Subject: New bomb disposal robot

Hello,

Our army and police customers want a tracked bomb disposal robot with a five-axis arm, a parallel gripper and a pan-tilt camera, driven by radio from behind cover. We expect to build 50 a year.

It travels in a van bay 1,250 mm long, 650 wide and 950 high. Two people lift it in, so it should weigh 80 kg ready to run. It has to lift 7 kg at the arm's full reach on level ground, and pick things off the floor 950 mm ahead of its tracks. The gripper must open to 150 mm and squeeze with 250 N. We need 5 km/h on the flat and a 30 degree ramp with the arm stowed. The operator must see the grip, the way ahead and the way back.

After an emergency stop or a loss of power, the robot must stand where it is and keep hold of what it has lifted.

It runs for three hours on BB-2590 packs (28.8 V, 225 Wh, 112 x 62 x 127 mm), which our users already carry and must be able to change in gloves without tools. Their lamps and sensors clamp to MIL-STD-1913 rails, so give the arm some of those. The robot gets hosed down after a job: IP56.

We are a machining firm. Our mills take work up to 1,000 mm long, and two fitters build each robot. Moulded parts are bought in, with no more than EUR 40,000 for tools over the whole product. Please aim at a works cost of EUR 90,000.

Kind regards

The designer's answer:

**Seven kilograms, far ahead of the tracks**

The stretched arm sets most of the sizes. Its links are 555 and 375 mm, and the fingertips lie another 555 mm beyond the wrist, so the reach from the shoulder is 1,485 mm. I take the load at 500 mm from the wrist. Then 7 x 9.81 x 1.43 gives 98 N m at the shoulder, and the arm's own weight brings this to about 215 N m.

The same load tries to tip the robot over its front axle. A turret in the middle of the hull would help, but the fingertips would reach the floor only about 925 mm ahead of the tracks. I put it 216 mm forward of the middle, which gives about 1,140 mm. The price is a thin margin: with 7 kg at full reach I estimate 21 N m before it tips. Another 1.6 kg in the gripper would do it, so before release the front axle must move 80 mm forward. If 15 kg moves with it, that adds (99 - 15) x 9.81 x 0.08 = 66 N m, at some cost in weight.

**Folding it into the van bay**

The upper arm folds back over the deck and the forearm returns beside it. Stowed, the robot measures about 1,126 mm from fingertips to camera head, 572 over the tracks and 853 to the head's top.

The packs could stand on the deck, but there they would cover its hatch or sockets, and their 8.4 kg would sit high. They go inside the track loops, three on each side, towards the rear of their boxes to weigh against the arm. Six packs hold 1,350 Wh, or 450 W for three hours. Four would allow 300 W, which is little for a robot that needs about 450 W of lifting power at 1 m/s on the ramp.

**Tracks for the ramp and the flat**

On 30 degrees, an estimated 92 kg pulls back with 92 x 9.81 x 0.5 = 451 N. At a pitch radius of 120 mm that is 27 N m for each sprocket. A 1.6 N m motor with a 25:1 planetary gearbox is rated at 36 N m. At 140 rpm and 754 mm of track a turn, it makes 6.3 km/h.

Both drives lie end to end in the nose, and their spring brakes are to hold the robot after a stop. The rear wheel's bearing housing slides 8 mm either way to tension the track.

**Five joints that must hold when the power goes**

Worm gears would hold by themselves, but 0.1 degree of play moves the fingertips 2.6 mm. I take strain wave gears with spring brakes on their motors. They are hollow, so the wires pass through the middle at every joint but the shoulder, where they take the hollow trunnion opposite the gear. Each has a crossed roller bearing that carries the next link.

- Shoulder: size 32, allowed 281 N m on average, against 215. The motor chain could give 0.54 x 4 x 2 x 160 = 691 N m before losses, so the driver limits it to the gear's 484 N m peak.
- Turret: size 25. Its bearing takes 258 N m of tilt continuously, against 215.
- Elbow: size 25, allowed 140 N m on average, against about 106. The motor gives 0.5 x 3 x 160 = 240 before losses.
- Wrist pitch: size 20, allowed 64 N m on average, against about 47, from 0.5 x 2 x 100 = 100 before losses.
- Wrist roll: size 14, allowed 14 N m on average. That turns 7 kg held 200 mm off centre.

In line with its joint, the shoulder motor, 140 mm long with gearbox and encoder, would stick out to one side. Bevel pairs let both base motors point backwards, where they also weigh against the load.

The upper arm is a milled 6061 trough, 104 mm high, with 4 mm walls between its cover screws. Counting only its top and bottom walls, 215 N m causes about 14 MPa; 6061-T6 yields at about 275.

**A grip that needs no current**

A ball screw would run back under load and need a brake. A plain M8 screw locks itself. The 0.9 N m gearmotor and 17:67 gears put 3.5 N m on it, and at a friction of 0.15 that is roughly 4 kN before losses. I rate the rack at 3.6 kN. It drives both fingers through pinions of 15 mm radius and 90 mm links: 1,800 x 15 / 90 = 300 N each with the gripper nearly shut. Each finger swings out 100 mm, so the gripper opens to 200.

**Fifty a year, with little money for tools**

Cast hull parts would need patterns and then the same machining. Welded side plates would need their axle seats bored after welding. I mill hull, arm and most housings from 6061 block. Each side plate is 30 mm thick, pocketed from both faces to a 2.5 mm web, and 838 mm long, or 918 with the axle moved, which suits the mills. One shape serves both sides.

Tools go where stock can't serve. One mould makes all eight PA6 wheel halves, which draw along the axle. A press mould makes the rubber track round its aramid cords. The accessory rail is an extruded profile. Parts with awkward angles are sintered in PA12, with no tool, and flat covers are cut by laser.

**Water, heat and wires**

Vents would let the hose in. The track amplifiers and brake resistors therefore sit on the hull's floor and shed their heat into it. EPDM or foam seals the doors, the nose and most lids, an O-ring the forearm's cover, sealant the bare metal joints, and lip seals the large arm joints.

Loose cables along the arm would snag. One bus runs inside it, with a slip ring at each joint, so none of its wires twists. Outside lie only the arm's lead from the deck and the leads to cameras, masts and base motors. The stop has two channels, and either one cuts the track and arm motors and drops the brakes, while the cameras stay on.

Motors, reducers, bearings, seals, encoders, slip rings, cameras, computer and radio are bought. The head has a zoom and a thermal camera. Others look ahead from the nose, back from the deck, ahead and a little down from the second mast, and along the gripper.

**Building and servicing it**

The fitters join tub, nose and side plates, then add drives, electronics and decks, and then wheels and tracks. The arm, as far as its forearm, is built together with its pedestal and bolted down with eight M6 screws; the wrist follows. The gripper is wired on the bench and plugs on. Rails, masts and the camera head come last.

A swing bolt with a knurled nut shuts each battery door: four turns, and it folds aside. Linch pins hold the wheels. A hatch opens over the fuses. The track amplifiers lie under the pedestal, so changing one means taking the arm off.

**Check against the brief**

- Van bay of 1,250 x 650 x 950 mm: met, 1,126 x 572 x 853 mm.
- 80 kg: missed. My estimate is 92 kg, and still over 83 with the packs out. Before release at least 12 kg, and what the moved axle adds, must come off the milled parts, the arm's first: off the middle of the hull, 12 kg would cost 12 x 9.81 x 0.415 = 49 N m against tipping, and leave 21 + 66 - 49 = 38. Which walls and floors can be thinned, and how far, has to be worked out part by part. Until then it needs a third person, or a ramp to drive up. The model has neither change yet: its front axle is still unmoved and its milled parts aren't lightened.
- 7 kg at full reach: missed for now. The joints are strong enough, but 21 N m is too little to release, and 12 kg off the middle of the hull with the axle unmoved would leave 21 - 12 x 9.81 x 0.335 = -18: it would tip. Nose, tub, side plates, track and the drives' leads have to be worked out for the longer base, and stability is then to be tested. The computer holds the tracks to a creep and the shoulder to 4 degrees a second, and on slopes it shortens the reach.
- Floor reach of 950 mm: met, about 1,140 at the fingertips, or 1,060 with the axle moved.
- Gripper: opening of 150 mm met, 200 mm. The squeeze is 300 N by calculation, but it hangs on the screw's friction and is to be tested. The motor's peak could put 4.5 kN on the rack and 375 N on each finger, or about 530 N at 150 mm, where the links stand at 45 degrees, and over 1,000 N at 190 mm, where they stand at 69, so the driver must lower its current limit with the cosine of that angle, to keep each finger to 375 N. The model doesn't have this yet.
- 5 km/h: met, 6.3.
- 30 degree ramp: torque met, 27 of 36 N m, which leaves 9 for the tracks' drag. Stowed, it tips at 43 degrees; the tracks' hold on wet ground is to be tested.
- Views of grip, front and rear: met.
- Radio from behind cover: not shown. Radio and mast aerial are in, but the buyer has yet to name the distance, and the link is to be tested behind walls.
- Holding after a stop: the screw locks itself, but of the brakes only the roll's has a specified torque. Before release the others need one too: at least 27 / 25 = 1.1 N m for each track on the ramp, 215 / 1,280 = 0.17 for the shoulder (the turret has the same motor and brake), 106 / 480 = 0.22 for the elbow and 47 / 200 = 0.24 for the wrist. Then to be tested under load.
- Three hours: to be tested; it holds if the average stays below 450 W.
- Packs changed in gloves without tools: no tool is needed; the gloved grip on nut and battery plugs is to be tested.
- MIL-STD-1913 rails: met, three on the forearm; a fourth, on the wrist, carries the camera.
- IP56: to be tested.
- Cost of EUR 90,000 and tools of EUR 40,000: not costed. Milling from stock, shared shapes and few moulds serve both aims, but parts, hours and tools have to be priced before release.

One more weak spot: the side plates reach down to 34 mm above the floor to carry the road rollers, so stones between the tracks can strike them. This stays open until the buyer says what height it must clear; larger rollers would lift their studs, and the plates' edge with them.

design.py (build123d, millimetres) builds the pieces and their assembly, and ends with product, the parts list, where each made piece names the folder of its shop programs. Its other words: bodies: what moves as one, the first standing still; joins: how the copies of a body hold; joints: a tree, each at 0 in the pose drawn; stops: copies that meet at the end of a range; loops: pins that close a linkage; couples: gears, screws, belts and cables; rolls: how it runs on the floor; cables: drawn only; order: each copy with the way it comes from, and how far; show: about six seconds of the product at work; along: threaded on before the wire is fixed; yearly: how many are made in a year; spec: the ratings, loads, sizes and flows of such a product; drives: what moves each axis; tools: tool points with their payload; harnesses: wires and cables with their ends, holds and runs, cut to length. Part 1 of 5:

FILE: design.py
"""Tracked bomb disposal robot with a five-axis arm, a parallel gripper and a pan-tilt camera. x runs to the rear; its left side is -y."""
import math
from contextlib import contextmanager
from typing import NamedTuple

from build123d import *


X, Y, Z = Vector(1, 0, 0), Vector(0, 1, 0), Vector(0, 0, 1)


def polar(r, angle):
    return r * math.cos(math.radians(angle)), r * math.sin(math.radians(angle))


def circle_of(count, pcd, about=(0, 0)):
    """A bolt circle that straddles its axes."""
    return [(about[0] + u, about[1] + v) for u, v in (polar(pcd / 2, 360 * (k + 0.5) / count) for k in range(count))]


def grid(us, vs):
    return [(u, v) for u in us for v in vs]


def corners(u, v, about=(0, 0)):
    return grid((about[0] - u, about[0] + u), (about[1] - v, about[1] + v))


# ---------------------------------------------------------------- sizes: threads and fits
PITCH = {2: 0.4, 3: 0.5, 4: 0.7, 5: 0.8, 6: 1, 8: 1.25, 12: 1.5, 16: 1.5, 20: 1.5}
CLEAR = {2: 2.4, 3: 3.4, 4: 4.5, 5: 5.5, 6: 6.6, 8: 9}
HEAD = {2: 3.8, 3: 5.5, 4: 7, 5: 8.5, 6: 10, 8: 13}
PRESS, TIGHT, BEARING_FIT, SLIP, LEAD_IN = 0.02, 0.04, 0.008, 0.05, 0.5  # interference in steel, in aluminium, and of a bearing or m6 pin; play; chamfer
MILLED_PLAY, PRINTED_PLAY = 0.2, 0.35  # on each side, for what the processes scatter
BOND = 0.03  # play of a D bore on a bought unit's shaft: the flat drives, and retaining compound holds
GASKET, SEAM = 1, 0.8  # sheet rubber, and the gap that screws squeeze it to
FOAM, FOAM_SEAM = 2, 1.35  # closed-cell foam, where the gap is less sure or the force is small
WASHER_T = 1.6  # ISO 7089, M6 and M8
SEAL_FIT, LIP_GRIP = 0.2, 0.6  # a lip seal's oversize in its seat, and its lip's undersize
# Square edges that a hand meets are broken by about 0.3, by a chamfer mill or by tumbling
# Machined faces that meet without a gasket take flange sealant, and press fits retaining compound

# ---------------------------------------------------------------- sizes: running gear
AXLE_X, AXLE_Z, AXLE_D = 335, 140, 25
WHEEL_R, WHEEL_TEETH, SPOKES, FLARE_D, HUB_W, HUB_D, BARREL_D = 118, 36, 12, 168, 60, 58, 52
HUB_BOLTS, HUB_CAP_T = [polar(21, a) for a in range(0, 360, 60)], 5
HUB_FLUTES, FLUTE_D, WHEEL_BORE = circle_of(6, BARREL_D), 15, 38  # the spline between hub and wheel
TRACK_Y, TRACK_W, TRACK_T, TRACK_TEETH, CLEATS, CLEAT_H, TOOTH_H = 212, 148, 5, 100, 25, 17, 5
GUIDE_W, GUIDE_H, CORD_T, CORD_COVER, CORD_SPAN = 12, 10, 0.8, 1.6, (12, 68)  # the cord is the pitch line, under rubber on both sides
WHEEL_WALL, WHEEL_WEB, WHEEL_PARTING, DRAFT = 3, 2, GUIDE_W / 2 + 0.5, 0.55
HOUSING_L, HOUSING_FLANGE, AXLE_BEARINGS = 48, 8, (2, 26)
HOUSING_BOLTS, GEARBOX_BOLTS = corners(30, 48), corners(26, 26)
KEY_W, KEY_H, KEY_SEAT, KEY_L, KEY_AT = 8, 7, 4, 25, (-14, 80)  # DIN 6885 A
AXLE_END, HUB_SEAT, LINCH_AT = -29, 48.5, 122.7
TRACK_MOTOR, PHASE_OUTLET_R = (88, -94, -54, 20), 36  # across, rear, front, shaft; its leads leave the rear face, and go ahead of it through the side plate
ROLLER_X, ROLLER_D, ROLLER_SPAN = 102, 50, (22, 140)
ROLLER_Z = AXLE_Z - WHEEL_R + TOOTH_H + ROLLER_D / 2
ROLLER_BORE, ROLLER_STUD, ROLLER_WASHER = 20, 16, 2

# ---------------------------------------------------------------- sizes: hull
HULL_Y, PLATE_T, BELLY_Z, HULL_TOP, TUB_X = 98, 30, 156, 232, (-270, 280)
PLATE_Y, PLATE_OUT, LID_Z = HULL_Y + PLATE_T / 2, HULL_Y + PLATE_T, HULL_TOP + SEAM
FLOOR_Z, PLINTH_Z = 159, 166
STATIONS = (-250, -150, -30, 90, 220)  # the hull's frames
TUB_BOLTS = grid(STATIONS, (174, 208))
DECK_X, DECK_Z, DECK_PLATE_T, REAR_DECK_T = (-319, 105), 266, 6, 5
DECK_BOLTS = grid(STATIONS[:4], (-91, 91)) + grid((-310,), (-80, 80))
REAR_DECK_BOLTS = grid((120, STATIONS[4]), (-91, 91)) + grid((273,), (-56, 56))
DECK_PLATES, DECK_PLATE_BOLTS, PAYLOAD_GRID = (-60, 48), corners(20, 89), grid((-37.5, -12.5, 12.5, 37.5), range(-75, 76, 25))
DECK_PLATE_L, HATCH = 100, (88, 156)  # the hatch lies over the fuses and screws of the power board, which comes out through it on end
NOSE_R, NOSE_SLOPE, NOSE_TOP, NOSE_WINDOW = 64, 57, 270, (-74, 74, 168, 222)
NOSE_BOLTS, BEAM_SIZE, BEAM_BOLTS = grid((-64, 64), (163, 227)), (24, 170, 12), grid((DECK_X[1] - 6, DECK_X[1] + 7), (-45, 0, 45))
NOSE_FACE = Pos(-AXLE_X, 0, AXLE_Z) * Rot(0, -NOSE_SLOPE, 0) * Pos(50, 0, NOSE_R)
VISOR_H, VISOR_BOLTS, NOSE_EYES, VISOR_PANE_D = 22, corners(42, 28), ((-362, 232), (-380, 205)), 29
REAR_TOP, TAKE_UP, SLIDE_X, SLIDE_H = 205, 8, (-32, 45), 32
SIDE_OUTLINE = [(-420, HULL_TOP), (-413, 212), (-436, 178), (-432, 135), (-412, 98), (-375, 72), (-305, 72), (-272, 100), (-245, BELLY_Z), (-185, BELLY_Z), (-160, 90), (-120, 34),
                (120, 34), (125, 100), (150, BELLY_Z), (250, BELLY_Z), (280, 80), (385, 80), (402, 110), (402, 170), (385, REAR_TOP), (257, REAR_TOP), (230, HULL_TOP)]
BOX_X, BOX_Z, BOX_L, BOX_H, BOX_D, DOOR_D = -30, 152, 285, 124, 104, 153
BOX_BOLTS, BOX_LEAD, LEAD_HOLE, BOX_WALLS = corners(120, 40), (-86, 34), 24, (4, 3)
BOX_RIB = (4, 14)  # thickness and height of the rib down the middle of each long wall, between two packs
BOX_HINGE, HINGES, HINGE_BOLTS, BOX_LATCH = (-151, 122), (-34, 34), (82, 96), (170, 0)
DOOR_SWING, DOOR_LUG, LATCH_PIVOT, LATCH_SWING, UNSCREWED = 94, 10, BOX_D - 9, 109, 4 * 360
PACK, PACKS, PACK_SEAT, PACK_SOCKET, TRAY_TOP = (62, 112, 127), (-36, 36, 101), 11, 30, 30  # BB-2590, at the rear of the box, where they weigh most against the arm
FENDERS, FENDER_W, FENDER_H, FENDER_LEAN = (-93, 0, 93), 34, 44, 18
AMPLIFIERS, AMPLIFIER_BOLTS = ((-200, -31), (-200, 31)), corners(36, 22)
POWER_AT, POWER_SIZE, POWER_PEGS = (-68, 0), (140, 110), corners(65, 51)
POWER_HOLES = grid((-30, 0), (-50, 50)) + grid((43,), (-27.5, 27.5))
COMPUTER_AT, RADIO_AT, MODULE_BOLTS = (80, 0), (202, 0), corners(44, 34)
DUMPS, DUMP_BOLTS, DUMP_H, DUMP_PORTS = grid((56,), (-61, 61)), corners(42, 8), 30, {"supply": (-24, 0)}  # the shunt regulators
AMPLIFIER_PORTS = {"supply": (22, 12), "can": (22, -14), "motor": (-22, 12), "sense": (-22, -14)}
MODULE_H, RADIO_PORTS = 20, {"link": (-32, 0), "aerial": (22, 8)}
COMPUTER_PORTS = {"hub": (-22, 0), "radio": (30, 0)}
ARM_SOCKET, SOCKETS = (156, 17), {"head": (182, -14), "mast": (240, -12)}
ARM_LEAD, TWIN_HOLES = 7.2, (-1.8, 2.1)  # the arm's cable, and the two holes in the aerial mast's gland
AERIAL_AT, SWITCH_AT, STOP_AT, BREATHER_AT, REAR_EYE_AT = (235, 66), (165, 60), (222, -58), (135, -55), (256, 28)

# ---------------------------------------------------------------- sizes: rails and masts
TUBE_D, TUBE_WALL, RAIL_BEND, BAR_BEND = 30, 1.5, 45, 38
RAIL_X, RAIL_Y, RAIL_Z, RAIL_KNEE, GRIPS, GRIP_L = (-375, 140), 250, 340, 308, (-226, 12), 100
FOOT_T, FOOT_BOLTS = 6, [(-31, 0), (31, 0)]
BAR_FOOT, BAR_KNEE, BAR_X, BAR_Z = 306, 254, 405, 298
RAIL_PATH = [(RAIL_X[0], PLATE_Y, HULL_TOP + FOOT_T), (RAIL_X[0], PLATE_Y, RAIL_KNEE), (RAIL_X[0], RAIL_Y, RAIL_Z),
             (RAIL_X[1], RAIL_Y, RAIL_Z), (RAIL_X[1], PLATE_Y, RAIL_KNEE), (RAIL_X[1], PLATE_Y, HULL_TOP + FOOT_T)]
BAR_PATH = [(BAR_FOOT, -PLATE_Y, REAR_TOP + FOOT_T), (BAR_FOOT, -PLATE_Y, BAR_KNEE), (BAR_X, -PLATE_Y, BAR_Z),
            (BAR_X, PLATE_Y, BAR_Z), (BAR_FOOT, PLATE_Y, BAR_KNEE), (BAR_FOOT, PLATE_Y, REAR_TOP + FOOT_T)]
MAST_X, MAST_Y, MAST_D, MAST_WALL, MAST_FOOT, MAST_TOPS = 442, 130, 40, 2, 274, (612, 757)
AERIAL_L, AERIAL_FOOT, AERIAL_FEED = 250, -280, (0, 11)  # from the top of its mast
CLAMP_Y, CLAMP_H, PINCH_X, CLAMP_BOLTS = (36, 72), 24, MAST_X - BAR_X + 35, grid((44, 64), (-19.5, 19.5))
PAN_Z, PAN_BASE_H, PAN_PLATE_T, TILT_Z, YOKE_Y, YOKE_TOP = 633, 21, 2, 718, (29, 38), 38
PAN_BOX, PAN_BOLTS, KNUCKLE_Y, SMALL_MOTOR_BOLTS = (-28, 28, -41, 41), corners(23.5, 36.5), (24, 28), circle_of(4, 17)
SERVO, SERVO_SHAFT, SET_SCREW_Y = (40, 20, 37), 10.5, -32.5  # a standard servo's case, without lugs
PAN_TEETH, PAN_PINION = 26, (10, 24)
HEAD_Z, HEAD_X, HEAD_W, HEAD_H = 810, (-56, 90), 92, 86
HEAD_BOLTS, HEAD_FEET, YOKE_BOLTS = corners(40, 37) + grid((8,), (-37, 37)), corners(31, 20), corners(7, sum(YOKE_Y) / 2)
HEAD_LENS, HEAD_EYES, PANE_D, BEZEL_T = (-14, 0), [(25, 0), (25, 25), (25, -25)], 46, 8
ZOOM_BOLTS = circle_of(4, 58)
PICATINNY_L, PICATINNY_H, PICATINNY_BOLTS = 70, 14, [(-25, 0), (25, 0)]
PICATINNY = [(10.6, 0), (10.6, 3), (7.85, 5), (7.85, 8.2), (10.6, 10.95), (10.6, 11.5), (8.1, PICATINNY_H)]  # half the section of MIL-STD-1913


# ---------------------------------------------------------------- sizes: arm
class Reducer(NamedTuple):
    """A sealed hollow strain wave unit, type SHG-2UH-LW, with a crossed roller at its output and two ball bearings on its input shaft: z = 0 is the motor's side, the output looks up."""
    size: int
    d: float
    ring: float
    output: float
    length: float
    pilot: float
    shaft: float
    shaft_d: float
    bore: float
    screw: int
    grip: float
    ring_bolts: list
    output_bolts: list


SIZE_32 = Reducer(32, 142, 24, 110, 42, 56, 1, 45, 36, 5, 16, circle_of(12, 128), circle_of(12, 96))
SIZE_25 = Reducer(25, 110, 18, 85, 36, 56, 17, 38, 29, 4, 9.5, circle_of(8, 98), circle_of(8, 72))
SIZE_20 = Reducer(20, 90, 16, 70, 32, 56, 17, 30, 21, 3, 10, circle_of(8, 80), circle_of(8, 58))
SIZE_14 = Reducer(14, 70, 14, 50, 28, 50, 12, 20, 14, 3, 10, circle_of(6, 60), circle_of(6, 36))
TURRET_GEAR = SIZE_25._replace(shaft=SIZE_32.shaft)  # with a short input end, like the shoulder's
STUB_D, CABLE_TUBE, CABLE_BORE, ROLL_TUBE, ROLL_BORE = 25, 16, 12.5, 13, 10
ENCODER_H, ENCODER_BOLTS = 7, [(0, -18), (0, 18)]
CHIP_H, POST_D, POST_H, GAP_PADS = 3.4, 15, 26, {"turret": 2.5, "forearm": 1.5, "wrist": 3.5}
DRIVER_SIZE, DRIVER_HOLES, BOARD_T = (84, 50), corners(38, 21), 1.6

TURRET_X, SHOULDER_Z, UPPER_L, FORE_L = -216, 476, 555, 375
UPPER_RISE, FORE_RISE, WRIST_DROP = 9, 11.5, 7
PEDESTAL_Z, PEDESTAL_TOP, PEDESTAL_FOOT, PEDESTAL_CROWN = DECK_Z + DECK_PLATE_T, 326, 97, 80
PEDESTAL_BOLTS, PEDESTAL_ROOM = corners(87, 51) + corners(51, 87), 134
BASE_WINDOW = 150  # the base plate is a frame under the pedestal's bolts
TURRET_Z, TURRET_TOP, TURRET_Y, CROSS_BORE_Z = 345, 400, 88, 377
TURRET_SEAT = TURRET_Z - SIZE_25.length
TURRET_FLOOR = TURRET_SEAT - 8
LEG_X, LEG_Y, LEG_BOLTS = 30, 83, grid((-24, 24), (-58, -75))
APRON_Y, APRON_FOOT, APRON_GRIP = 76, -129, 8.5  # the far drum's apron laps the turret's end
APRON_BOLTS, APRON_DOWELS = grid((-21, 21), (-119, -89)), grid((-21, 21), (-104,))  # from the shoulder's axis
LEG_DOWELS, TRUNNION_PILOT, TRUNNION_ROOF = grid((-16.5, 16.5), (-66.5,)), 26, 16
DRUM_R, DRUM_Y, CAP_Y = 73, -48, -106
APEX, POD_FACE, NECK_D, NECK_L, CAN_D, CAN_L = 31, 40, 52, 58, 86, 88
NECK_BOLTS, POD_MOTOR_BOLTS, CAN_SEAT, CAN_GLAND = circle_of(4, 43), circle_of(6, 69)[1::2], 70, 69
CAN_BOLTS, DIMPLE_D = (30, 150, 270), 10
BEVEL_MODULE, BEVEL_TEETH, BEVEL_FACE = 1.5, (16, 32), 7
SUPPORT_R, SUPPORT_Y, SUPPORT_GLANDS = 62, (28, 94), [(56, -10), (80, -10)]
STEADY_Y, SUPPORT_FLOOR, DRUM_DRIVER = 34, 44, -42
SUPPORT_BOLTS = [polar(58.5, a) for a in (15, 65, 115, 165)] + grid((-49.5, 49.5), (-45,)) + grid((-31, 31), (-78, -111)) + [(0, -123)]
OUTPUT_Y, UPPER_Y, HUB_R, UPPER_R, RIM, COVER_T = -6, (-23, 21), 68, 52, 7, 2.5
UPPER_POSTS, COVER_JOINT, BRIDGE_SIZE = range(100, 501, 100), 87, (18, 96, 8)
BRIDGE_BOLTS = corners(5, 17, (COVER_JOINT, 0))
UPPER_BOLTS = grid((2 * COVER_JOINT - UPPER_POSTS[0], *UPPER_POSTS), (-48.5, 48.5)) + [polar(64.5, a) for a in (90, 150, 210, 270)] + [(UPPER_L + u, v) for u, v in (polar(48.5, a) for a in (-50, 50))]
TRUNNION_BOLTS, GUARD_BOLTS, TIE_POSTS = circle_of(4, 40), [(78, 8), (140, 8)], (115, 215, 345, 445)
FORE_Y, FORE_R, FORE_WALL, MOTOR_PLATE_Y, BELT_Y = (-93.5, -42), 55, 3.5, (-64, -61), -54.5
FORE_POSTS, FORE_RAILS, SIDE_RAIL, RAIL_PAD = grid((-62, -187, -313), (-46, 46)), (-230, -130), -294, 61
COVER_FACE, COVER_SCREWS, COVER_SCREW_Y, FORE_RAIL_Y, FORE_PORTS = -106, (-10, -125, -250, -365), -89.5, -64, grid((-312, -49), (-74,))
MOUTH_WALL, MOUTH_L, LIP_L = 2.7, 7, 12.5  # the mouth is wider than the sealing land, so that the O-ring passes the screw holes untouched
SEAL_CORD, SEAL_GROOVE_Y, SEAL_GROOVE = 2.5, -85.5, (3.2, 1.75)  # 22% squeeze, 79% fill
ELBOW_MOTOR, WRIST_MOTOR, FORE_DRIVER, PANCAKE_BOLTS = -93, -282, -187.5, corners(24, 25)
BELT_PITCH, BELT_W, PULLEY_TEETH = 3, 6, {"motor": 20, "wrist": 40, "elbow": 60}
WRIST_R, WRIST_H, WRIST_Y, WRIST_NOSE, WRIST_FLOOR, BULKHEAD = 50, 38, (-38, 42), -162, -4, -122
WRIST_BOLTS = [(-135, -30), (-135, 30), (-70, -34.5), (-89, 53), (-39, 53), (0, 46.5), (0, -46.5), (46.5, 0)]
WRIST_RAIL, WRIST_DRIVER, WRIST_SOCKET, WRIST_FLAT = (-64, 58), -14, 46, 49
PURGE_PORTS = grid((-55.5,), (-16, 16))  # the wrist is leak-tested through them, and two screws shut them
ARM_EYE, ARM_EYE_DIP, ARM_EYE_SIZE, ARM_EYE_BOLTS, ARM_EYE_FEET = (-128, 138), 12, (106, 64, 86), corners(24.5, 35.5), [(28, 0), (66, 0)]
ARM_EYE_PLUG, SHOE_BOLT = (91, 0), (WRIST_RAIL[0] + 5, WRIST_RAIL[1] + PICATINNY_H - 0.3)
HEAD_GLAND = (45, -12)  # on the far cheek, clear of the hood at any tilt
ROLL_FACE, ROLL_LEAD, GRIP_LEAD = WRIST_NOSE - SIZE_14.length, 25, 17.5

# ---------------------------------------------------------------- sizes: gripper, in the wrist's frame
PALM_X, PALM_Y, PALM_Z, CHEEK, GEAR_FLOOR = (-272, -222), 46, (-56, 38), 28, -244
PALM_BOLTS, GRIP_PLATE_BOLTS = grid((-229,), (25, -9, -43)), grid((-31, 31), (22, -30))
OUTER_PIVOT, INNER_PIVOT, LINK_L, LINK_SHUT, LINK_SWING = (-282, 40), (-318, 23), 90, 7, 89
PIVOT_D, PIVOT_L, BUSH_D, PIN_D, DOWEL_AT = 6, 70, 8, 5, 8
FINGER_L, FINGER_H, FINGER_FACE, FINGER_HOLES = 184, 17, -27, range(-170, -85, 12)
GRIP_TEETH, RACK_MODULE, LINK_TEETH, RACK_X = (17, 67), 1.25, 24, (-324.5, -283)
RACK_HEEL, STOP_D, THRUST_W, FINGER_TOE = 10, 8, 14, 0.5  # the pads toe in by more than the pins' play lets them splay
SCREW_SEAT = (8, 1)  # diameter, and depth of its flat
GRIP_MOTOR_Z, LINK_PITCH_R = -sum(GRIP_TEETH) / 2, RACK_MODULE * LINK_TEETH / 2
RACK_LINE, RACK_TRAVEL, LEAD_THREAD = INNER_PIVOT[1] - LINK_PITCH_R, LINK_PITCH_R * math.radians(LINK_SWING), (THRUST_W + 1.5, 86)
COUPLER_AT, COUPLER_BOLTS = (GRIP_LEAD, GRIP_MOTOR_Z), grid((12.5,), (-3, 3))  # plug and socket meet as the body slides onto its back
RACK_STOP = RACK_X[1] - RACK_HEEL - round(RACK_TRAVEL, 1) - STOP_D / 2

# ---------------------------------------------------------------- boards: each plug's reference and place, and its nets from pin 1
POWER_PLUGS = {f"pack {k + 1}": (f"J{k + 1}", (x, y)) for k, (y, x) in enumerate(grid((-49, 49), (13, 30.5, 48)))} | {
    "left supply": ("J7", (-58, -21)), "right supply": ("J8", (-58, 28)), "computer": ("J9", (62, 3)), "arm": ("J10", (62, 28)), "head": ("J11", (62, -19)), "mast": ("J12", (50, -12)),
    "left dump": ("J20", (-14, -49)), "right dump": ("J21", (-14, 49)),
    "rear": ("J13", (50, 4)), "nose": ("J14", (-44, 5)), "lamp": ("J15", (-44, -6)), "left can": ("J16", (-60, -39)), "right can": ("J17", (-60, 9)), "switch": ("J18", (-3, 31)), "stop": ("J19", (63, -34))}
DRIVER_PLUGS = {"bus in": ("J1", (-10.5, 19)), "bus out": ("J2", (10.5, 19)), "A motor": ("J3", (-36, 1)), "B motor": ("J4", (36, 3)),
                "A hall": ("J5", (-26, -20)), "B hall": ("J6", (26, -20)), "A encoder": ("J7", (-14, -20)), "B encoder": ("J8", (14, -20)), "tools": ("J9", (-12.8, -12.5))}
BRIDGES = {"A": (-18.5, 2), "B": (18.5, 2)}
ARM_BUS = ["VM", "GND", "+12V", "CANH", "VIDEO", "VM", "GND", "RUN", "CANL", "GND"]
ARM_LEAD_NETS = ["VM", "GND", "+12V", "RUN", "CANH", "CANL", "VIDEO", "GND"]
# Every M12 socket, and both zoom blocks, have one order of pins: 12 V, ground, the CAN pair, video and its return.
EYE_BUS, HEAD_BUS = ["+12V", "GND", "CANH", "CANL", "VIDEO", "GND"], ["HEAD12V", "GND", "CANH", "CANL", "VIDEO_HEAD", "GND"]
TOOL_BUS, MAST_PINS, TRACK_BUS = ["TOOL12V", *EYE_BUS[1:4]], (1, 2, 5, 6), ["LOGIC", "GND", "CANH", "CANL", "STO_A", "STO_B"]
TOOL_PINS = ((1, 2, 3, 4), (6, 5, 3, 4))  # each tool socket's pins on the driver's only six-way plug, which fits no sensor's socket
STOP_CONTACTS = ["STOP12V", "ARMED_A", "STOP12V", "ARMED_B"]
HUB = ["PC12V", "GND", "CANH", "CANL", "WATCHDOG", "RUN_SEEN", "VIDEO", "VIDEO_HEAD", "VIDEO_MAST", "VIDEO_REAR", "VIDEO_NOSE", "GND", "LIVE", "CHARGE", "ARMED_A_SEEN", "ARMED_B_SEEN"]


def camera_nets(name):
    return ["AUX", "GND", f"VIDEO_{name.upper()}", "GND"]


def motor_nets(axis):
    return [f"{axis}_W", f"{axis}_V", f"{axis}_U", f"{axis}_BRAKE", "GND"]


def hall_nets(axis):
    return ["+3V3", "GND", f"{axis}_H1", f"{axis}_H2", f"{axis}_H3"]


def encoder_nets(axis):
    return ["+3V3", "GND", f"{axis}_CLOCK", f"{axis}_DATA"]


# ---------------------------------------------------------------- the links' frames
TURRET = Pos(TURRET_X, 0, 0)
SHOULDER = Pos(TURRET_X, 0, SHOULDER_Z)
UPPER = SHOULDER * Rot(0, -UPPER_RISE, 0)
FORE = UPPER * Pos(UPPER_L, 0, 0) * Rot(0, UPPER_RISE + FORE_RISE, 0)
WRIST = FORE * Pos(-FORE_L, 0, 0) * Rot(0, -FORE_RISE - WRIST_DROP, 0)
EYE_ON_WRIST = Pos(ARM_EYE[0], 0, ARM_EYE[1]) * Rot(0, -ARM_EYE_DIP, 0)
PAN, TILT, HEAD_AT = (Pos(MAST_X, -MAST_Y, z) for z in (PAN_Z, TILT_Z, HEAD_Z))


# ================================================================ sketches and features
def rect(u0, u1, v0, v1, r=0):
    with BuildSketch() as s, Locations(((u0 + u1) / 2, (v0 + v1) / 2)):
        RectangleRounded(abs(u1 - u0), abs(v1 - v0), r) if r else Rectangle(abs(u1 - u0), abs(v1 - v0))
    return s.sketch


def panel(w, h, r=0, at=(0, 0)):
    return rect(at[0] - w / 2, at[0] + w / 2, at[1] - h / 2, at[1] + h / 2, r)


def discs(d, points=((0, 0),)):
    with BuildSketch() as s, Locations(*points):
        Circle(d / 2)
    return s.sketch


def slot(a, b, d):
    with BuildSketch() as s, Locations(((a[0] + b[0]) / 2, (a[1] + b[1]) / 2)):
        SlotCenterToCenter(math.dist(a, b), d, rotation=math.degrees(math.atan2(b[1] - a[1], b[0] - a[0])))
    return s.sketch


def poly(points, r=0):
    clockwise = sum(a[0] * b[1] - a[1] * b[0] for a, b in zip(points, [*points[1:], points[0]])) < 0
    with BuildSketch() as s:
        Polygon(*(points[::-1] if clockwise else points), align=None)
        if r:
            fillet(s.vertices(), r)
    return s.sketch


def both_sides(half):
    return [*half, *((-u, v) for u, v in reversed(half))]


def blend(sketch, hollow=0, proud=0):
    """Rounds a sketch's sharp hollow corners, and its sharp proud ones."""
    faces = []
    for face in sketch.faces():
        for radius, is_proud in ((hollow, False), (proud, True)):
            sharp = []
            for corner in face.vertices() if radius else ():
                at = Vector(corner)
                ways = [e.tangent_at(t) * (1 - 2 * t) for e in face.edges() for t in (0, 1) if (e.position_at(t) - at).length < 1e-5]
                if (between := ways[0] + ways[1]).length > 0.02 and face.is_inside(at + between.normalized() * 0.05) == is_proud:
                    sharp.append(corner)
            face = face.fillet_2d(radius, sharp) if sharp else face
        faces.append(face)
    return Sketch(faces)


def pad(sketch, a, b, axis=Z, mode=Mode.ADD):
    """Extrudes from a to b along an axis. Sketches lie in (y, z) for X, (x, z) for Y and (x, y) for Z."""
    plane = Plane.YZ if axis.X else Plane.XZ if axis.Y else Plane.XY
    sketches = sketch if isinstance(sketch, list) else [sketch]
    extrude([Pos(axis * min(a, b)) * (plane * f) for s in sketches for f in s.faces()], abs(b - a), dir=axis, mode=mode)


def cut(sketch, a, b, axis=Z):
    pad(sketch, a, b, axis, Mode.SUBTRACT)


def drafted(sketches, a, b, mode=Mode.ADD):
    """Extrudes from z = a to z = b, narrowing on the way."""
    extrude([Pos(0, 0, a) * (f if b > a else -f) for s in sketches for f in s.faces()], abs(b - a), taper=DRAFT, mode=mode)


def turned(*profile, mode=Mode.ADD):
    """Revolves (diameter, z) about Z; a third number chamfers that corner."""
    points, at = [], [Vector(p[0] / 2, p[1]) for p in profile]
    for k, p in enumerate(profile):
        near = [at[k] + (at[j % len(at)] - at[k]).normalized() * p[2] for j in (k - 1, k + 1)] if len(p) > 2 else [at[k]]
        points += [(q.X, q.Y) for q in near]
    revolve(Plane.XZ * poly(points), Axis.Z, mode=mode)


def on_x(x, points):
    return [(x, y, z) for y, z in points]


def on_y(y, points):
    return [(x, y, z) for x, z in points]


def on_z(z, points):
    return [(x, y, z) for x, y in points]


def shifted(points, u, v=0):
    return [(a + u, b + v) for a, b in points]


def facing(at, out):
    """The place at a point whose z looks along out; its x stays the frame's x."""
    return Location(Plane(at, x_dir=Y if abs(out.X) > 0.99 else X - out * out.X, z_dir=out))


def drilled(d, points, out, depth):
    with Locations(*(facing(p, out) for p in points)):
        Cylinder(d / 2, depth, align=(Align.CENTER, Align.CENTER, Align.MAX), mode=Mode.SUBTRACT)


def tapped(d, points, out, engaged):
    """Blind threads, two pitches deeper than the screw goes, and drilled two more."""
    drilled(d, points, out, engaged + 2 * PITCH[d])
    drilled(round(d - PITCH[d], 1), points, out, engaged + 4 * PITCH[d])


def counterbored(d, points, out, depth, sunk):
    drilled(CLEAR[d], points, out, depth)
    drilled(HEAD[d] + (1 if d > 2 else 0.4), points, out, sunk)


def rim_at(part, axis, at):
    """The outer edges of the flat faces that lie across an axis at that place."""
    level = [f for f in part.faces().filter_by(GeomType.PLANE) if abs(abs(f.normal_at().dot(axis)) - 1) < 1e-6 and abs(f.center().dot(axis) - at) < 1e-4]
    return [e for f in level for e in f.outer_wire().edges()]


def seat(d, at, out, depth):
    """A bore that centres something, with its lead-in."""
    drilled(d, [at], out, depth)
    with Locations(facing(at, out)):
        Cone(d / 2, d / 2 + LEAD_IN, LEAD_IN, align=(Align.CENTER, Align.CENTER, Align.MAX), mode=Mode.SUBTRACT)


def flat_piece(sketch, thickness):
    with BuildPart() as p:
        pad(sketch, 0, thickness)
    return p.part


def round_piece(*profile):
    with BuildPart() as p:
        turned(*profile)
    return p.part


def sleeve(bore, d, z0, z1):
    return round_piece((bore, z0), (d, z0), (d, z1), (bore, z1))


def d_shaft(d, flat=0.5):
    return discs(d) - rect(d / 2 - flat, d, -d, d)


def flatted(d, z0, z1):
    """The flat that drives a D bore."""
    cut(rect(d / 2 - 0.5, d, -d, d), z0, z1)


def flank(module, teeth, backlash):
    """(radius, half the tooth's angle) up an involute flank of 20 degrees."""
    r = module * teeth / 2
    base, root, tip = r * math.cos(math.radians(20)), r - 1.25 * module, r + module
    involute = lambda at: math.tan(math.acos(base / at)) - math.acos(base / at)
    radii = [max(base, root) + (tip - max(base, root)) * (k / 5) ** 1.5 for k in range(6)]
    return root, [(at, math.degrees((math.pi * module / 2 - backlash) / (2 * r) + involute(r) - involute(at))) for at in radii]


def spur(module, teeth, backlash=0.08):
    root, side = flank(module, teeth, backlash)
    with BuildSketch() as s:
        with BuildLine():
            for k in range(teeth):
                a, step = 360 * k / teeth, 360 / teeth
                for way in (-1, 1):
                    Spline(*(polar(r, a + way * half) for r, half in side))
                    if side[0][0] > root:
                        Line(polar(root, a + way * side[0][1]), polar(side[0][0], a + way * side[0][1]))
                ThreePointArc(*(polar(side[-1][0], a + way * side[-1][1]) for way in (-1, 0, 1)))
                ThreePointArc(polar(root, a + side[0][1]), polar(root, a + step / 2), polar(root, a + step - side[0][1]))
        make_face()
    return s.sketch


# ================================================================ running gear
def round_track(share):
    """The place on the belt's inner face at a share of its length; y looks outward."""
    straight = (TRACK_TEETH - WHEEL_TEETH) / 2
    half, tooth = divmod(share * TRACK_TEETH % TRACK_TEETH, TRACK_TEETH / 2)
    if tooth <= straight:
        return Rot(0, 0, 180 * half) * Pos(AXLE_X * (2 * tooth / straight - 1), WHEEL_R)
    return Rot(0, 0, 180 * half) * Pos(AXLE_X, 0) * Rot(0, 0, (straight - tooth) * 360 / WHEEL_TEETH) * Pos(0, WHEEL_R)


def at_cleats(sketch):
    return [round_track((k + 0.25) / CLEATS) * sketch for k in range(CLEATS)]


def track_loop(grown):
    return slot((-AXLE_X, 0), (AXLE_X, 0), 2 * (WHEEL_R + grown))


def make_track_cord():
    """Tails of its weft run out at the track's edge, where the mould holds them and keeps the ply clear of both faces."""
    band = track_loop(CORD_COVER + CORD_T) - track_loop(CORD_COVER)
    with BuildPart() as p:
        pad(band, *CORD_SPAN)
        pad([band & tail for tail in at_cleats(panel(2, 2 * TRACK_T))], CORD_SPAN[1], TRACK_W / 2)
    return p.part


CORDS = [Rot(turn, 0, 0) for turn in (0, 180)]


def make_track():
    tooth = poly(both_sides([(4, 1), (2.5, -TOOTH_H)]))
    cleat = poly(both_sides([(5, TRACK_T - 1), (2.5, TRACK_T + CLEAT_H)]))
    gusset = poly(both_sides([(20, TRACK_T), (20, TRACK_T + 2), (2, TRACK_T + CLEAT_H - 3)]))
    with BuildPart() as p:
        pad(track_loop(TRACK_T) - track_loop(0) + [round_track(k / TRACK_TEETH) * tooth for k in range(TRACK_TEETH)] + at_cleats(cleat), -TRACK_W / 2, TRACK_W / 2)
        pad(track_loop(TRACK_T + 4) - track_loop(1) + at_cleats(gusset), -3, 3)  # the spine rises to brace each cleat
        pad(track_loop(1) - track_loop(-GUIDE_H), -GUIDE_W / 2, GUIDE_W / 2)
        add([place * make_track_cord() for place in CORDS], mode=Mode.SUBTRACT)
    return p.part


def make_wheel_half():
    """Two make a wheel, back to back. Twelve pairs of fins flare out from a toothed rim to carry the track's edge."""
    d, edge, top, shelf = 2 * WHEEL_R, TRACK_W / 2 - 4, HUB_W / 2, WHEEL_PARTING + WHEEL_WALL
    groove_d, rim_in = d - 2 * (GUIDE_H + 1), d - 2 * (TOOTH_H + 4)
    eased = lambda height: 2 * height * math.tan(math.radians(DRAFT))
    around = lambda sketch, count, first: [Rot(0, 0, first + 360 * k / count) * sketch for k in range(count)]
    tooth_core = poly([(21.2, -2.6), (26.8, -5.8), (26.8, 5.8), (21.2, 2.6)], 1.5)
    outside = [(groove_d - eased(WHEEL_PARTING), 0), (groove_d, WHEEL_PARTING), (d, WHEEL_PARTING)]
    with BuildPart() as p:
        drafted(around(rect(HUB_D / 2 - 1.5, WHEEL_R + 2, -6.7, 6.7), SPOKES, 180 / WHEEL_TEETH), 0, edge)
        turned((0, 0), *outside, (d - eased(edge - WHEEL_PARTING), edge), (d - 8, edge), (FLARE_D, top), (0, top), mode=Mode.INTERSECT)
        drafted(around(rect(HUB_D / 2, WHEEL_R - 2.5, -4.3, 4.3, 3), SPOKES, 180 / WHEEL_TEETH), edge, 0, Mode.SUBTRACT)
        turned((WHEEL_BORE, WHEEL_WALL), (WHEEL_BORE, 0), *outside, (d - eased(top - WHEEL_PARTING), top), (rim_in + eased(top - shelf), top), (rim_in, shelf), (groove_d - 2 * WHEEL_WALL + eased(shelf), shelf),
               (groove_d - 2 * WHEEL_WALL, WHEEL_WEB), (HUB_D + 1 + eased(top), WHEEL_WEB), (HUB_D + 1, top), (WHEEL_BORE + eased(top), top))
        drafted(around(rect(rim_in / 2 - 2, WHEEL_R - 3.2, -3.2, 3.2, 2), WHEEL_TEETH, 180 / WHEEL_TEETH), top, shelf, Mode.SUBTRACT)
        drafted(around(Pos(0, WHEEL_R) * poly(both_sides([(5.4, 2), (3.5, -TOOTH_H - 1.1)])), WHEEL_TEETH, 0), edge, WHEEL_PARTING, Mode.SUBTRACT)
        drafted([discs(BARREL_D + eased(top)) - discs(FLUTE_D - eased(top), HUB_FLUTES), *around(tooth_core, len(HUB_FLUTES), 180 / len(HUB_FLUTES))], top, 0, Mode.SUBTRACT)
    return p.part


def keyway():
    return rect(0, AXLE_D / 2 + KEY_H - KEY_SEAT + 0.3, -KEY_W / 2, KEY_W / 2)


def make_wheel_hub():
    """Its six flutes drive the wheel. The cap seats on the barrel, so that no nylon lies in the screws' grip or in the linch pin's stack."""
    back, front = PLATE_OUT + HUB_SEAT - TRACK_Y, HUB_W / 2
    with BuildPart() as p:
        turned((AXLE_D, back, LEAD_IN), (HUB_D, back, LEAD_IN), (HUB_D, -front), (BARREL_D - 0.2, -front), (BARREL_D - 0.2, front, 1), (AXLE_D, front, LEAD_IN))
        cut(discs(FLUTE_D + 0.2, HUB_FLUTES), -front, front)
        cut(keyway(), back, front)
        tapped(5, on_z(front, HUB_BOLTS), Z, 11)
    return p.part


def make_hub_cap():
    return flat_piece(discs(HUB_D + 4) - discs(AXLE_D + 0.6) - discs(CLEAR[5], HUB_BOLTS), HUB_CAP_T)


def make_axle():
    """z = 0 is the side plate's outer face. Seats for two 6005, a DIN 471 circlip and a 30 mm seal."""
    slip, collar, tip = AXLE_D - SLIP, AXLE_BEARINGS[1] + 12, LINCH_AT + 8
    with BuildPart() as p:
        turned((0, 65), (12, 65), (12, AXLE_END), (slip, AXLE_END, 1), (slip, 0.7), (23.9, 0.7), (23.9, 2), (AXLE_D + BEARING_FIT, 2), (AXLE_D + BEARING_FIT, collar), (30, collar, LEAD_IN), (30, HUB_SEAT), (slip, HUB_SEAT), (slip, tip, 1), (0, tip))
        cut([slot((0, z - (KEY_L - KEY_W) / 2), (0, z + (KEY_L - KEY_W) / 2), KEY_W - PRESS) for z in KEY_AT], AXLE_D / 2 - KEY_SEAT, AXLE_D, X)
        cut(discs(6.3, [(0, LINCH_AT)]), -AXLE_D, AXLE_D, Y)
    return p.part


def make_bearing_housing():
    """In front, screws pass through its flange. At the rear it is turned a quarter, and they enter its threads from between the side plates."""
    shoulder = AXLE_BEARINGS[1] + 12
    with BuildPart() as p:
        turned((47 - BEARING_FIT, 0, LEAD_IN), (126, 0, LEAD_IN), (126, HOUSING_FLANGE, 1), (58, HOUSING_FLANGE), (58, HOUSING_L - 1, 3), (34, HOUSING_L - 1), (34, shoulder + 7.5), (42, shoulder + 7.5), (42, shoulder, LEAD_IN), (47 - BEARING_FIT, shoulder))
        cut([discs(CLEAR[6], HOUSING_BOLTS), discs(6, [(v, u) for u, v in HOUSING_BOLTS]), discs(CLEAR[5], GEARBOX_BOLTS)], 0, HOUSING_FLANGE)
    return p.part


def make_bearing_spacer():
    return sleeve(41, 46.8, 0, AXLE_BEARINGS[1] - AXLE_BEARINGS[0] - 12)


def make_tension_slide():
    """Closes the idler's housing and runs in the side plate's window; the jack screw draws it back."""
    with BuildPart() as p:
        pad(rect(*SLIDE_X, -SLIDE_H, SLIDE_H, 8), AXLE_END - 3, 0)
        pad(discs(47 - SLIP), 0, 2)
        cut(discs(41), -1, 2)
        cut(discs(28), AXLE_END - 1, 0)
        tapped(5, on_z(0, GEARBOX_BOLTS), Z, 9)
        tapped(8, [(SLIDE_X[1], 0, -PLATE_T / 2)], X, 13 + TAKE_UP)
    return p.part


def make_road_roller():
    a, b, mid = ROLLER_SPAN[0] + 0.4, ROLLER_SPAN[1] - 0.4, TRACK_Y - PLATE_OUT  # the end play outlasts its growth at 60 C
    waist, half = ROLLER_D - 2 * (GUIDE_H - TOOTH_H + 1), GUIDE_W / 2 + 1
    return round_piece((ROLLER_BORE, a, LEAD_IN), (ROLLER_D, a, 2), (ROLLER_D, mid - half), (waist, mid - half), (waist, mid + half), (ROLLER_D, mid + half), (ROLLER_D, b, 2), (ROLLER_BORE, b, LEAD_IN))


def make_roller_axle():
    """The stud draws its wide shoulder onto the side plate, and the shoulder takes the bending when the robot rides a kerb."""
    a, groove, journal, neck = ROLLER_SPAN[0], ROLLER_SPAN[1] + ROLLER_WASHER, ROLLER_BORE - 0.15, ROLLER_STUD - 2.4
    with BuildPart() as p:
        turned((0, -22), (ROLLER_STUD, -22, 1), (ROLLER_STUD, -3), (neck, -3), (neck, 0), (28, 0, LEAD_IN), (28, a, LEAD_IN), (journal, a),
               (journal, groove), (19, groove), (19, groove + 1.3), (journal, groove + 1.3), (journal, groove + 4, LEAD_IN), (0, groove + 4))
        cut(discs(7, [(0, a / 2)]), -15, 15, Y)  # for a pin spanner
    return p.part


# ================================================================ hull
def make_side_plate():
    """Alike from both sides, so that one piece serves left and right."""
    half, lead = PLATE_T / 2, [(BOX_X + BOX_LEAD[0], BOX_Z + BOX_LEAD[1])]
    bays = [poly(bay, 7.5) for bay in (
        [(-284, 226), (-284, 102), (-259, 150), (-259, 226)], [(-241, 226), (-241, 162), (-159, 162), (-159, 226)],
        [(-178, 156), (-165, 122), (-141, 122), (-141, 76), (-132, 64), (-86, 64), (-86, 40), (-33, 40), (-39, 226), (-141, 226), (-141, 203), (-99, 203), (-99, 169), (-141, 169), (-147, 156)],
        [(-21, 226), (-27, 40), (86, 40), (81, 226)],
        [(99, 209), (99, 66), (116, 66), (119, 102), (146, 162), (211, 162), (211, 226), (183, 226), (183, 209)],
        [(229, 223), (229, 162), (255, 162), (288, 80), (288, 184), (268, 184)])]
    window = Pos(AXLE_X, AXLE_Z) * rect(SLIDE_X[0] - TAKE_UP, SLIDE_X[1] + TAKE_UP, -SLIDE_H - 0.2, SLIDE_H + 0.2, 7)
    cheek = poly([(-402, 206), (-427, 175), (-424, 138), (-407, 108), (-405, 160), (-380, 206)], 4)
    with BuildPart() as p:
        pad(blend(poly(SIDE_OUTLINE), 14, 2), -half, half, Y)
        cut([discs(92, [(-AXLE_X, AXLE_Z)]), discs(CLEAR[6], shifted(HOUSING_BOLTS, -AXLE_X, AXLE_Z)), discs(LEAD_HOLE, lead)], -half, half, Y)
        cut([window] + [slot((x - TAKE_UP, z), (x + TAKE_UP, z), CLEAR[6]) for x, z in shifted(HOUSING_BOLTS, AXLE_X, AXLE_Z)], -half, half, Y)
        cut([discs(6, shifted(BOX_BOLTS, BOX_X, BOX_Z)), discs(ROLLER_STUD, grid((-ROLLER_X, ROLLER_X), (ROLLER_Z,)))], -half, half, Y)
        for way in (-1, 1):
            cut([*bays, cheek], way * 1.25, way * half, Y)
            counterbored(6, on_y(way * half, TUB_BOLTS), Y * way, PLATE_T, 6.5)
        tapped(8, on_z(HULL_TOP, [q for x in RAIL_X for q in shifted(FOOT_BOLTS, x)]) + on_z(REAR_TOP, shifted(FOOT_BOLTS, BAR_FOOT)), Z, 12)
        drilled(CLEAR[8], [(402, 0, AXLE_Z)], X, 30)
    return p.part


def tub_room():
    posts = [(x, math.copysign(90, y)) for x, y in DECK_BOLTS[:8] + REAR_DECK_BOLTS[:4] if x not in (90, 120)] + shifted(REAR_DECK_BOLTS[4:], 3)
    return blend(rect(TUB_X[0] + 4, TUB_X[1] - 4, 4 - HULL_Y, HULL_Y - 4) - discs(22, posts[2:])
                 - [slot((a, way * 90), (b, way * 90), 22) for way in (-1, 1) for a, b in ((90, 120), (-280, STATIONS[0]))], proud=10.5)


def beam_outline(play=0):
    return panel(BEAM_SIZE[0] + 2 * play, BEAM_SIZE[1] + 2 * play, 5.5, (DECK_X[1] + 0.5, 0))


def make_deck_beam():
    """Lies across the tub under the joint of the two decks, and each deck draws it up against the gasket with three screws."""
    with BuildPart() as p:
        pad(beam_outline(), 0, BEAM_SIZE[2])
        tapped(4, on_z(BEAM_SIZE[2], BEAM_BOLTS), Z, 6.5)
    return p.part


def make_hull_tub():
    with BuildPart() as p:
        pad(rect(*TUB_X, -HULL_Y, HULL_Y), BELLY_Z, HULL_TOP)
        cut(tub_room(), FLOOR_Z, HULL_TOP)
        modules = [q for at in (COMPUTER_AT, RADIO_AT) for q in shifted(MODULE_BOLTS, *at)] + shifted(POWER_HOLES, *POWER_AT)
        pegs = shifted(POWER_PEGS, *POWER_AT)
        shelf = Pos(*DUMPS[0]) * (poly([(-62, 12), (-62, 4), (-23, -35), (56.5, -35), (56.5, 12), (-5, 12), (-5, 31.5), (-35, 31.5), (-35, 12)])
                                  - [slot((-60, -22.5), (13, -22.5), 21), slot((56.5, -7.5), (56.5, 30), 21), *(slot((x, 22.5), (x, 50), 21) for x in (-35, -5))])
        pad([panel(84, 120, 4, (AMPLIFIERS[0][0], 0)), discs(9, modules + pegs[:2]) + shelf], FLOOR_Z, PLINTH_Z)  # amplifiers and shunt regulators shed their heat into the hull
        pad(shelf.mirror(Plane.XZ), FLOOR_Z, PLINTH_Z)
        pad(discs(2.8, pegs), PLINTH_Z, PLINTH_Z + 2)
        tapped(3, on_z(PLINTH_Z, modules + [q for places, bolts in ((DUMPS, DUMP_BOLTS), (AMPLIFIERS, AMPLIFIER_BOLTS)) for at in places for q in shifted(bolts, *at)]), Z, 5.5)
        tapped(4, on_z(HULL_TOP, DECK_BOLTS[:8] + REAR_DECK_BOLTS), Z, 8)
        cut([rect(*NOSE_WINDOW, 9), discs(CLEAR[4], NOSE_BOLTS)], TUB_X[0], TUB_X[0] + 8, X)
        cut(beam_outline(MILLED_PLAY), HULL_TOP - BEAM_SIZE[2], HULL_TOP)
        for way in (-1, 1):
            tapped(6, on_y(way * HULL_Y, TUB_BOLTS), Y * way, 11.5)
            drilled(LEAD_HOLE, [(BOX_X + BOX_LEAD[0], way * HULL_Y, BOX_Z + BOX_LEAD[1])], Y * way, 8)
    return p.part


def make_nose():
    """Wraps both track drives, and opens to the tub behind."""
    back, foot, brow = TUB_X[0] - SEAM, (NOSE_FACE * Pos(-50, 0, 0)).position, (NOSE_FACE * Pos(54, 0, 0)).position
    lip, faced = DECK_X[0] - 1, panel(0.6, 20, 0, (-AXLE_X - NOSE_R, AXLE_Z))
    lobes = [blend(discs(118) & rect(-60, 0, -39, 31), proud=10.5), rect(0, 47, -39, 39, 10.5), discs(40, [(0, -39)]), rect(-16, 21, 0, 79, 10.5), slot((0, 68), (36, 68), 22)]
    with BuildPart() as p:
        pad(discs(2 * NOSE_R, [(-AXLE_X, AXLE_Z)]) + poly([(foot.X, foot.Z), (-AXLE_X, AXLE_Z - NOSE_R), (-305, AXLE_Z - NOSE_R), (back, 110), (back, HULL_TOP), (lip, HULL_TOP), (lip, NOSE_TOP), (lip - 4, NOSE_TOP), (brow.X, brow.Z)]), -HULL_Y, HULL_Y, Y)
        cut([Pos(-AXLE_X, AXLE_Z) * (discs(100) + lobes), rect(back, 0, 0, HULL_TOP), faced], -HULL_Y, HULL_Y, Y)
        cut(rect(-88, 88, 116, BELLY_Z - 4, 11), -284, back, X)
        cut(rect(*NOSE_WINDOW, 9), -345, back, X)
        for x, top in ((-358, 212), (-366, 200), (-372, 191)):  # steps that follow the slope
            cut(rect(*NOSE_WINDOW[:3], top, 10.5), x, back, X)
        cut(slot((0, NOSE_EYES[0][1]), (0, NOSE_EYES[1][1]), 24), -400, -326, X)
        tapped(4, on_z(HULL_TOP, DECK_BOLTS[8:]), Z, 8)
        tapped(4, on_x(back, NOSE_BOLTS), X, 7.5)
        tapped(3, [(NOSE_FACE * Pos(u, v)).position for u, v in VISOR_BOLTS], NOSE_FACE.z_axis.direction, 6)
        for way in (-1, 1):
            tapped(6, on_y(way * HULL_Y, shifted(HOUSING_BOLTS, -AXLE_X, AXLE_Z)), Y * way, 13)
    return p.part

def make_nose_gasket():
    return flat_piece(rect(-HULL_Y, HULL_Y, BELLY_Z, HULL_TOP) - rect(*NOSE_WINDOW, 9) - discs(CLEAR[4], NOSE_BOLTS), GASKET)


def make_visor():
    """Holds the drive camera and its lamp level, each behind its own pane on the sloping nose."""
    with BuildPart() as p:
        pad(panel(100, 70, 6), 0, VISOR_H)
        chamfer(rim_at(p.part, Z, VISOR_H), 2.5)
        cut(panel(91, 41, 5), VISOR_H - 3, VISOR_H)
        counterbored(3, on_z(VISOR_H, VISOR_BOLTS), Z, VISOR_H, VISOR_H - 6)
        level = NOSE_FACE.inverse()
        drilled(19.4, [(level * Pos(x - 40, 0, z)).position for x, z in NOSE_EYES], -level.x_axis.direction, 90)
    return p.part


def visor_panes():
    """Where the axes of camera and lamp pass the mask."""
    level = (NOSE_FACE * Pos(0, 0, VISOR_H - 2)).position.Z
    return [((z - level) / math.sin(math.radians(NOSE_SLOPE)), 0) for _, z in NOSE_EYES]


def make_visor_mask():
    """Frames the two clear panes; the black bar between them keeps the lamp's light out of the lens."""
    return flat_piece(panel(90, 40, 5) - discs(VISOR_PANE_D + 2 * MILLED_PLAY, visor_panes()), 2)


def make_visor_pane():
    return flat_piece(discs(VISOR_PANE_D), 2)


def make_hull_gasket():
    return flat_piece(rect(DECK_X[0], TUB_X[1], -HULL_Y, HULL_Y) - (tub_room() - beam_outline()) - discs(CLEAR[4], DECK_BOLTS + REAR_DECK_BOLTS + BEAM_BOLTS), GASKET)


def make_deck():
    with BuildPart() as p:
        pad(rect(*DECK_X, -HULL_Y, HULL_Y, 4), LID_Z, DECK_Z)
        cut([panel(160, 160, 9, (TURRET_X, 0)), rect(TURRET_X + 94, DECK_X[1] - 12, -85, 85, 9), rect(DECK_X[0] + 14, 0, -43, 43, 9)], LID_Z, DECK_Z - 3)
        cut(rect(TURRET_X - 54, DECK_X[1] - 12, -85, 85, 9), LID_Z, DECK_Z - 18)
        cut([rect(a, b - 9, 4.5 - HULL_Y, HULL_Y - 4.5, 9) for a, b in ((TURRET_X + 96, STATIONS[2]), (STATIONS[2] + 9, STATIONS[3]))], LID_Z, DECK_Z - 10)  # bays between the bolts
        cut([panel(PEDESTAL_ROOM, PEDESTAL_ROOM, 12, (TURRET_X, 0)), panel(*HATCH, 12, (DECK_PLATES[0], 0))], LID_Z, DECK_Z)
        counterbored(4, on_z(DECK_Z, DECK_BOLTS), Z, DECK_Z - LID_Z, 22)
        counterbored(4, on_z(DECK_Z, BEAM_BOLTS[:3]), Z, DECK_Z - LID_Z, 20)
        tapped(6, on_z(DECK_Z, shifted(PEDESTAL_BOLTS, TURRET_X)), Z, 11)
        tapped(4, on_z(DECK_Z, [q for x in DECK_PLATES for q in shifted(DECK_PLATE_BOLTS, x)]), Z, 6)
    return p.part


def make_rear_deck():
    holes = [discs(CLEAR[4], REAR_DECK_BOLTS + BEAM_BOLTS[3:]), discs(16, [*SOCKETS.values(), SWITCH_AT, STOP_AT, REAR_EYE_AT]), discs(12, [AERIAL_AT, BREATHER_AT]), discs(20, [ARM_SOCKET])]
    return flat_piece(rect(DECK_X[1] + 1, TUB_X[1], 0.5 - HULL_Y, HULL_Y - 0.5, 3) - holes, REAR_DECK_T)


def make_arm_base_plate():
    return flat_piece(panel(202, 2 * HULL_Y, 5) - panel(BASE_WINDOW, BASE_WINDOW, 20) - discs(CLEAR[6], PEDESTAL_BOLTS), DECK_PLATE_T)


def deck_plate():
    return panel(DECK_PLATE_L, 2 * HULL_Y, 4) - discs(CLEAR[4], DECK_PLATE_BOLTS)


def make_hatch_gasket():
    return flat_piece(deck_plate() - panel(*HATCH, 12), FOAM)


def make_ribbed_plate():
    with BuildPart() as p:
        pad(deck_plate(), 0, DECK_PLATE_T)
        cut([slot((-36, y), (36, y), 7) for y in range(-75, 76, 15)], DECK_PLATE_T - 3, DECK_PLATE_T)
    return p.part


def make_payload_plate():
    return flat_piece(deck_plate() - discs(5, PAYLOAD_GRID), DECK_PLATE_T)


# ================================================================ battery boxes: z looks outward from the side plate
def box_room(less=0):
    return panel(BOX_L - 2 * BOX_WALLS[0] - less, BOX_H - 2 * BOX_WALLS[1] - less, 10.5)


def ribbed_room(less=0):
    thick, high = BOX_RIB
    tip = BOX_H / 2 - BOX_WALLS[1] - high + thick / 2
    return blend(box_room(less) - [slot((0, way * tip), (0, way * BOX_H), thick + less) for way in (-1, 1)], proud=10.5)


def box_outline():
    return blend(panel(BOX_L, BOX_H, 5) + poly([(x, y) for y, x in both_sides([(20, 140), (10, BOX_LATCH[0] - 10), (10, BOX_LATCH[0] + 12)])]), 10.5)


def latch_slot(width=CLEAR[6], back=0):
    return slot((BOX_LATCH[0] - back, 0), (BOX_LATCH[0] + 20, 0), width)


def make_battery_box():
    lead = grid((BOX_LEAD[0],), (-BOX_LEAD[1], BOX_LEAD[1]))  # so that one box serves both sides; a plug shuts the lower one
    with BuildPart() as p:
        pad(panel(BOX_L, BOX_H, 5), 0, BOX_D)
        pad(box_outline(), BOX_D - 20, BOX_D)
        cut(ribbed_room(), 4, BOX_D)
        cut([discs(CLEAR[6], BOX_BOLTS), discs(LEAD_HOLE, lead)], 0, 4)
        drilled(4, on_x(-BOX_L / 2, grid(HINGES, HINGE_BOLTS)), -X, 5)
        cut(latch_slot(7.5, 7), LATCH_PIVOT - 7.5, BOX_D)  # a fork for the swing bolt's eye
        cut(discs(6, [(BOX_LATCH[0], LATCH_PIVOT)]), -10, 10, Y)
    return p.part


def make_lead_bush():  # lines the leads' way through box, side plate and tub; it is bedded in sealant, with room for the three holes' offset
    inner, d = -PLATE_T - 5, LEAD_HOLE - 1.4
    return round_piece((19, inner, 1), (d, inner, LEAD_IN), (d, 4), (30, 4), (30, 6, LEAD_IN), (19, 6, 1.5))


def make_door_hinge():
    """A leaf on the box's front wall; the door's knuckles lie either side of it."""
    x, z = BOX_HINGE
    with BuildPart() as p:
        pad(blend(discs(10, [(x, z)]) + poly([(x - 3, z), (x + 3, BOX_D), (x + 3, BOX_D - 29), (-BOX_L / 2, BOX_D - 29), (-BOX_L / 2, BOX_D), (x + 3, z)]), 3.5), -7.5, 7.5, Y)
        cut(discs(4 + SLIP, [(x, z)]), -10, 10, Y)
        drilled(CLEAR[4], on_x(x + 3, grid((0,), HINGE_BOLTS)), -X, 6)
    return p.part


def fender_outline(grown=0):
    w, h, lean = FENDER_W / 2 + grown, FENDER_H / 2 + grown, FENDER_LEAN / 2
    return poly([(-w - lean, -h), (w - lean, -h), (w + lean, h), (lean - w, h)], 2.2 + grown)


def fender_places():
    return [Pos(x, 0, DOOR_D - 0.5) * Rot(turn, 0, 0) * Pos(0, FENDER_H / 2 + 2.5) for x in FENDERS for turn in (0, 180)]


def make_battery_door():
    (x, z), rim = BOX_HINGE, BOX_D + FOAM_SEAM
    with BuildPart() as p:
        pad(panel(BOX_L, BOX_H, 5), rim, DOOR_D)
        chamfer(rim_at(p.part, Z, DOOR_D), 2)
        pad(box_outline(), rim, rim + DOOR_LUG)
        pad(blend(panel(BOX_L, BOX_H, 5) + [rect(x - 6, x + 12, y + way * 8, y + way * 16) for y in HINGES for way in (-1, 1)], 5.5, 2), z - 6, z + 6)
        cut(discs(4, [(x, z)]), -BOX_H / 2, BOX_H / 2, Y)
        cut(box_room(), rim, DOOR_D - 4.5)
        chamfer(p.faces().sort_by(Axis.Z)[0].inner_wires()[0].edges(), 1)  # leads it over the packs
        cut(latch_slot(), rim, rim + DOOR_LUG)
        cut([slot((-132, y), (132, y), 2.2) for y in range(-44, 45, 22)], DOOR_D - 0.6, DOOR_D)
        ahead = [x - FENDER_W / 2 - 4 for x in FENDERS]  # a groove follows each chevron's leading edge
        cut([slot((x - FENDER_LEAN / 2, way * 2.5), (x + FENDER_LEAN / 4, way * (2.5 + 0.75 * FENDER_H)), 2.2) for x in ahead for way in (-1, 1)], DOOR_D - 0.6, DOOR_D)
        extrude([place * fender_outline(PRINTED_PLAY).face() for place in fender_places()], 2, both=True, mode=Mode.SUBTRACT)
    return p.part


def make_door_fender():
    """Ribbed on both faces: turned over, it is the chevron's other half."""
    with BuildPart() as p:
        pad(fender_outline(), -2, 2)
        for way in (-1, 1):
            cut([slot((x - 7.5, -18), (x + 7.5, 18), 2.5) for x in (-8.5, 0, 8.5)], way, way * 2)
    return p.part


def make_door_gasket():
    return flat_piece(box_outline() - box_room() - latch_slot(), FOAM)


def make_battery_tray():
    """A runner above and below each pack, level with its pocket, carries it out to the box's mouth."""
    w, h, edge, mouth = PACK[0] + 2 * PRINTED_PLAY, PACK[1] + 2 * PRINTED_PLAY, BOX_H / 2 - BOX_WALLS[1] - PRINTED_PLAY, BOX_D - 1
    with BuildPart() as p:
        pad(box_room(2 * PRINTED_PLAY) & rect(PACKS[0] - PACK[0] / 2 - 3, BOX_L, -BOX_H, BOX_H), 4, TRAY_TOP)
        cut([panel(w, h, 3, (x, 0)) for x in PACKS], PACK_SEAT, TRAY_TOP)
        chamfer([e for pocket in p.faces().sort_by(Axis.Z)[-1].inner_wires() for e in pocket.edges()], 0.7)
        cut([rect(-13, 13, way * (edge - BOX_RIB[1] - 1), way * BOX_H) for way in (-1, 1)], PACK_SEAT, TRAY_TOP)  # the pockets open to the box's ribs
        cut(panel(BOX_L, BOX_H) - ribbed_room(2 * PRINTED_PLAY), 4, PACK_SEAT)
        for x, way in grid(PACKS, (-1, 1)):
            pad(poly([(way * y, z) for y, z in ((h / 2, PACK_SEAT), (edge, PACK_SEAT), (edge, mouth), (edge - 0.8, mouth), (h / 2, mouth - 6))]), x - 15, x + 15, X)
        cut([discs(12, BOX_BOLTS[2:])] + [panel(52, 102, 5, (x, 0)) for x in PACKS], 4, PACK_SEAT)
    return p.part


def make_door_pad():
    return flat_piece(rect(PACKS[0] - 25, PACKS[-1] + 25, -10, 10, 3), 15)
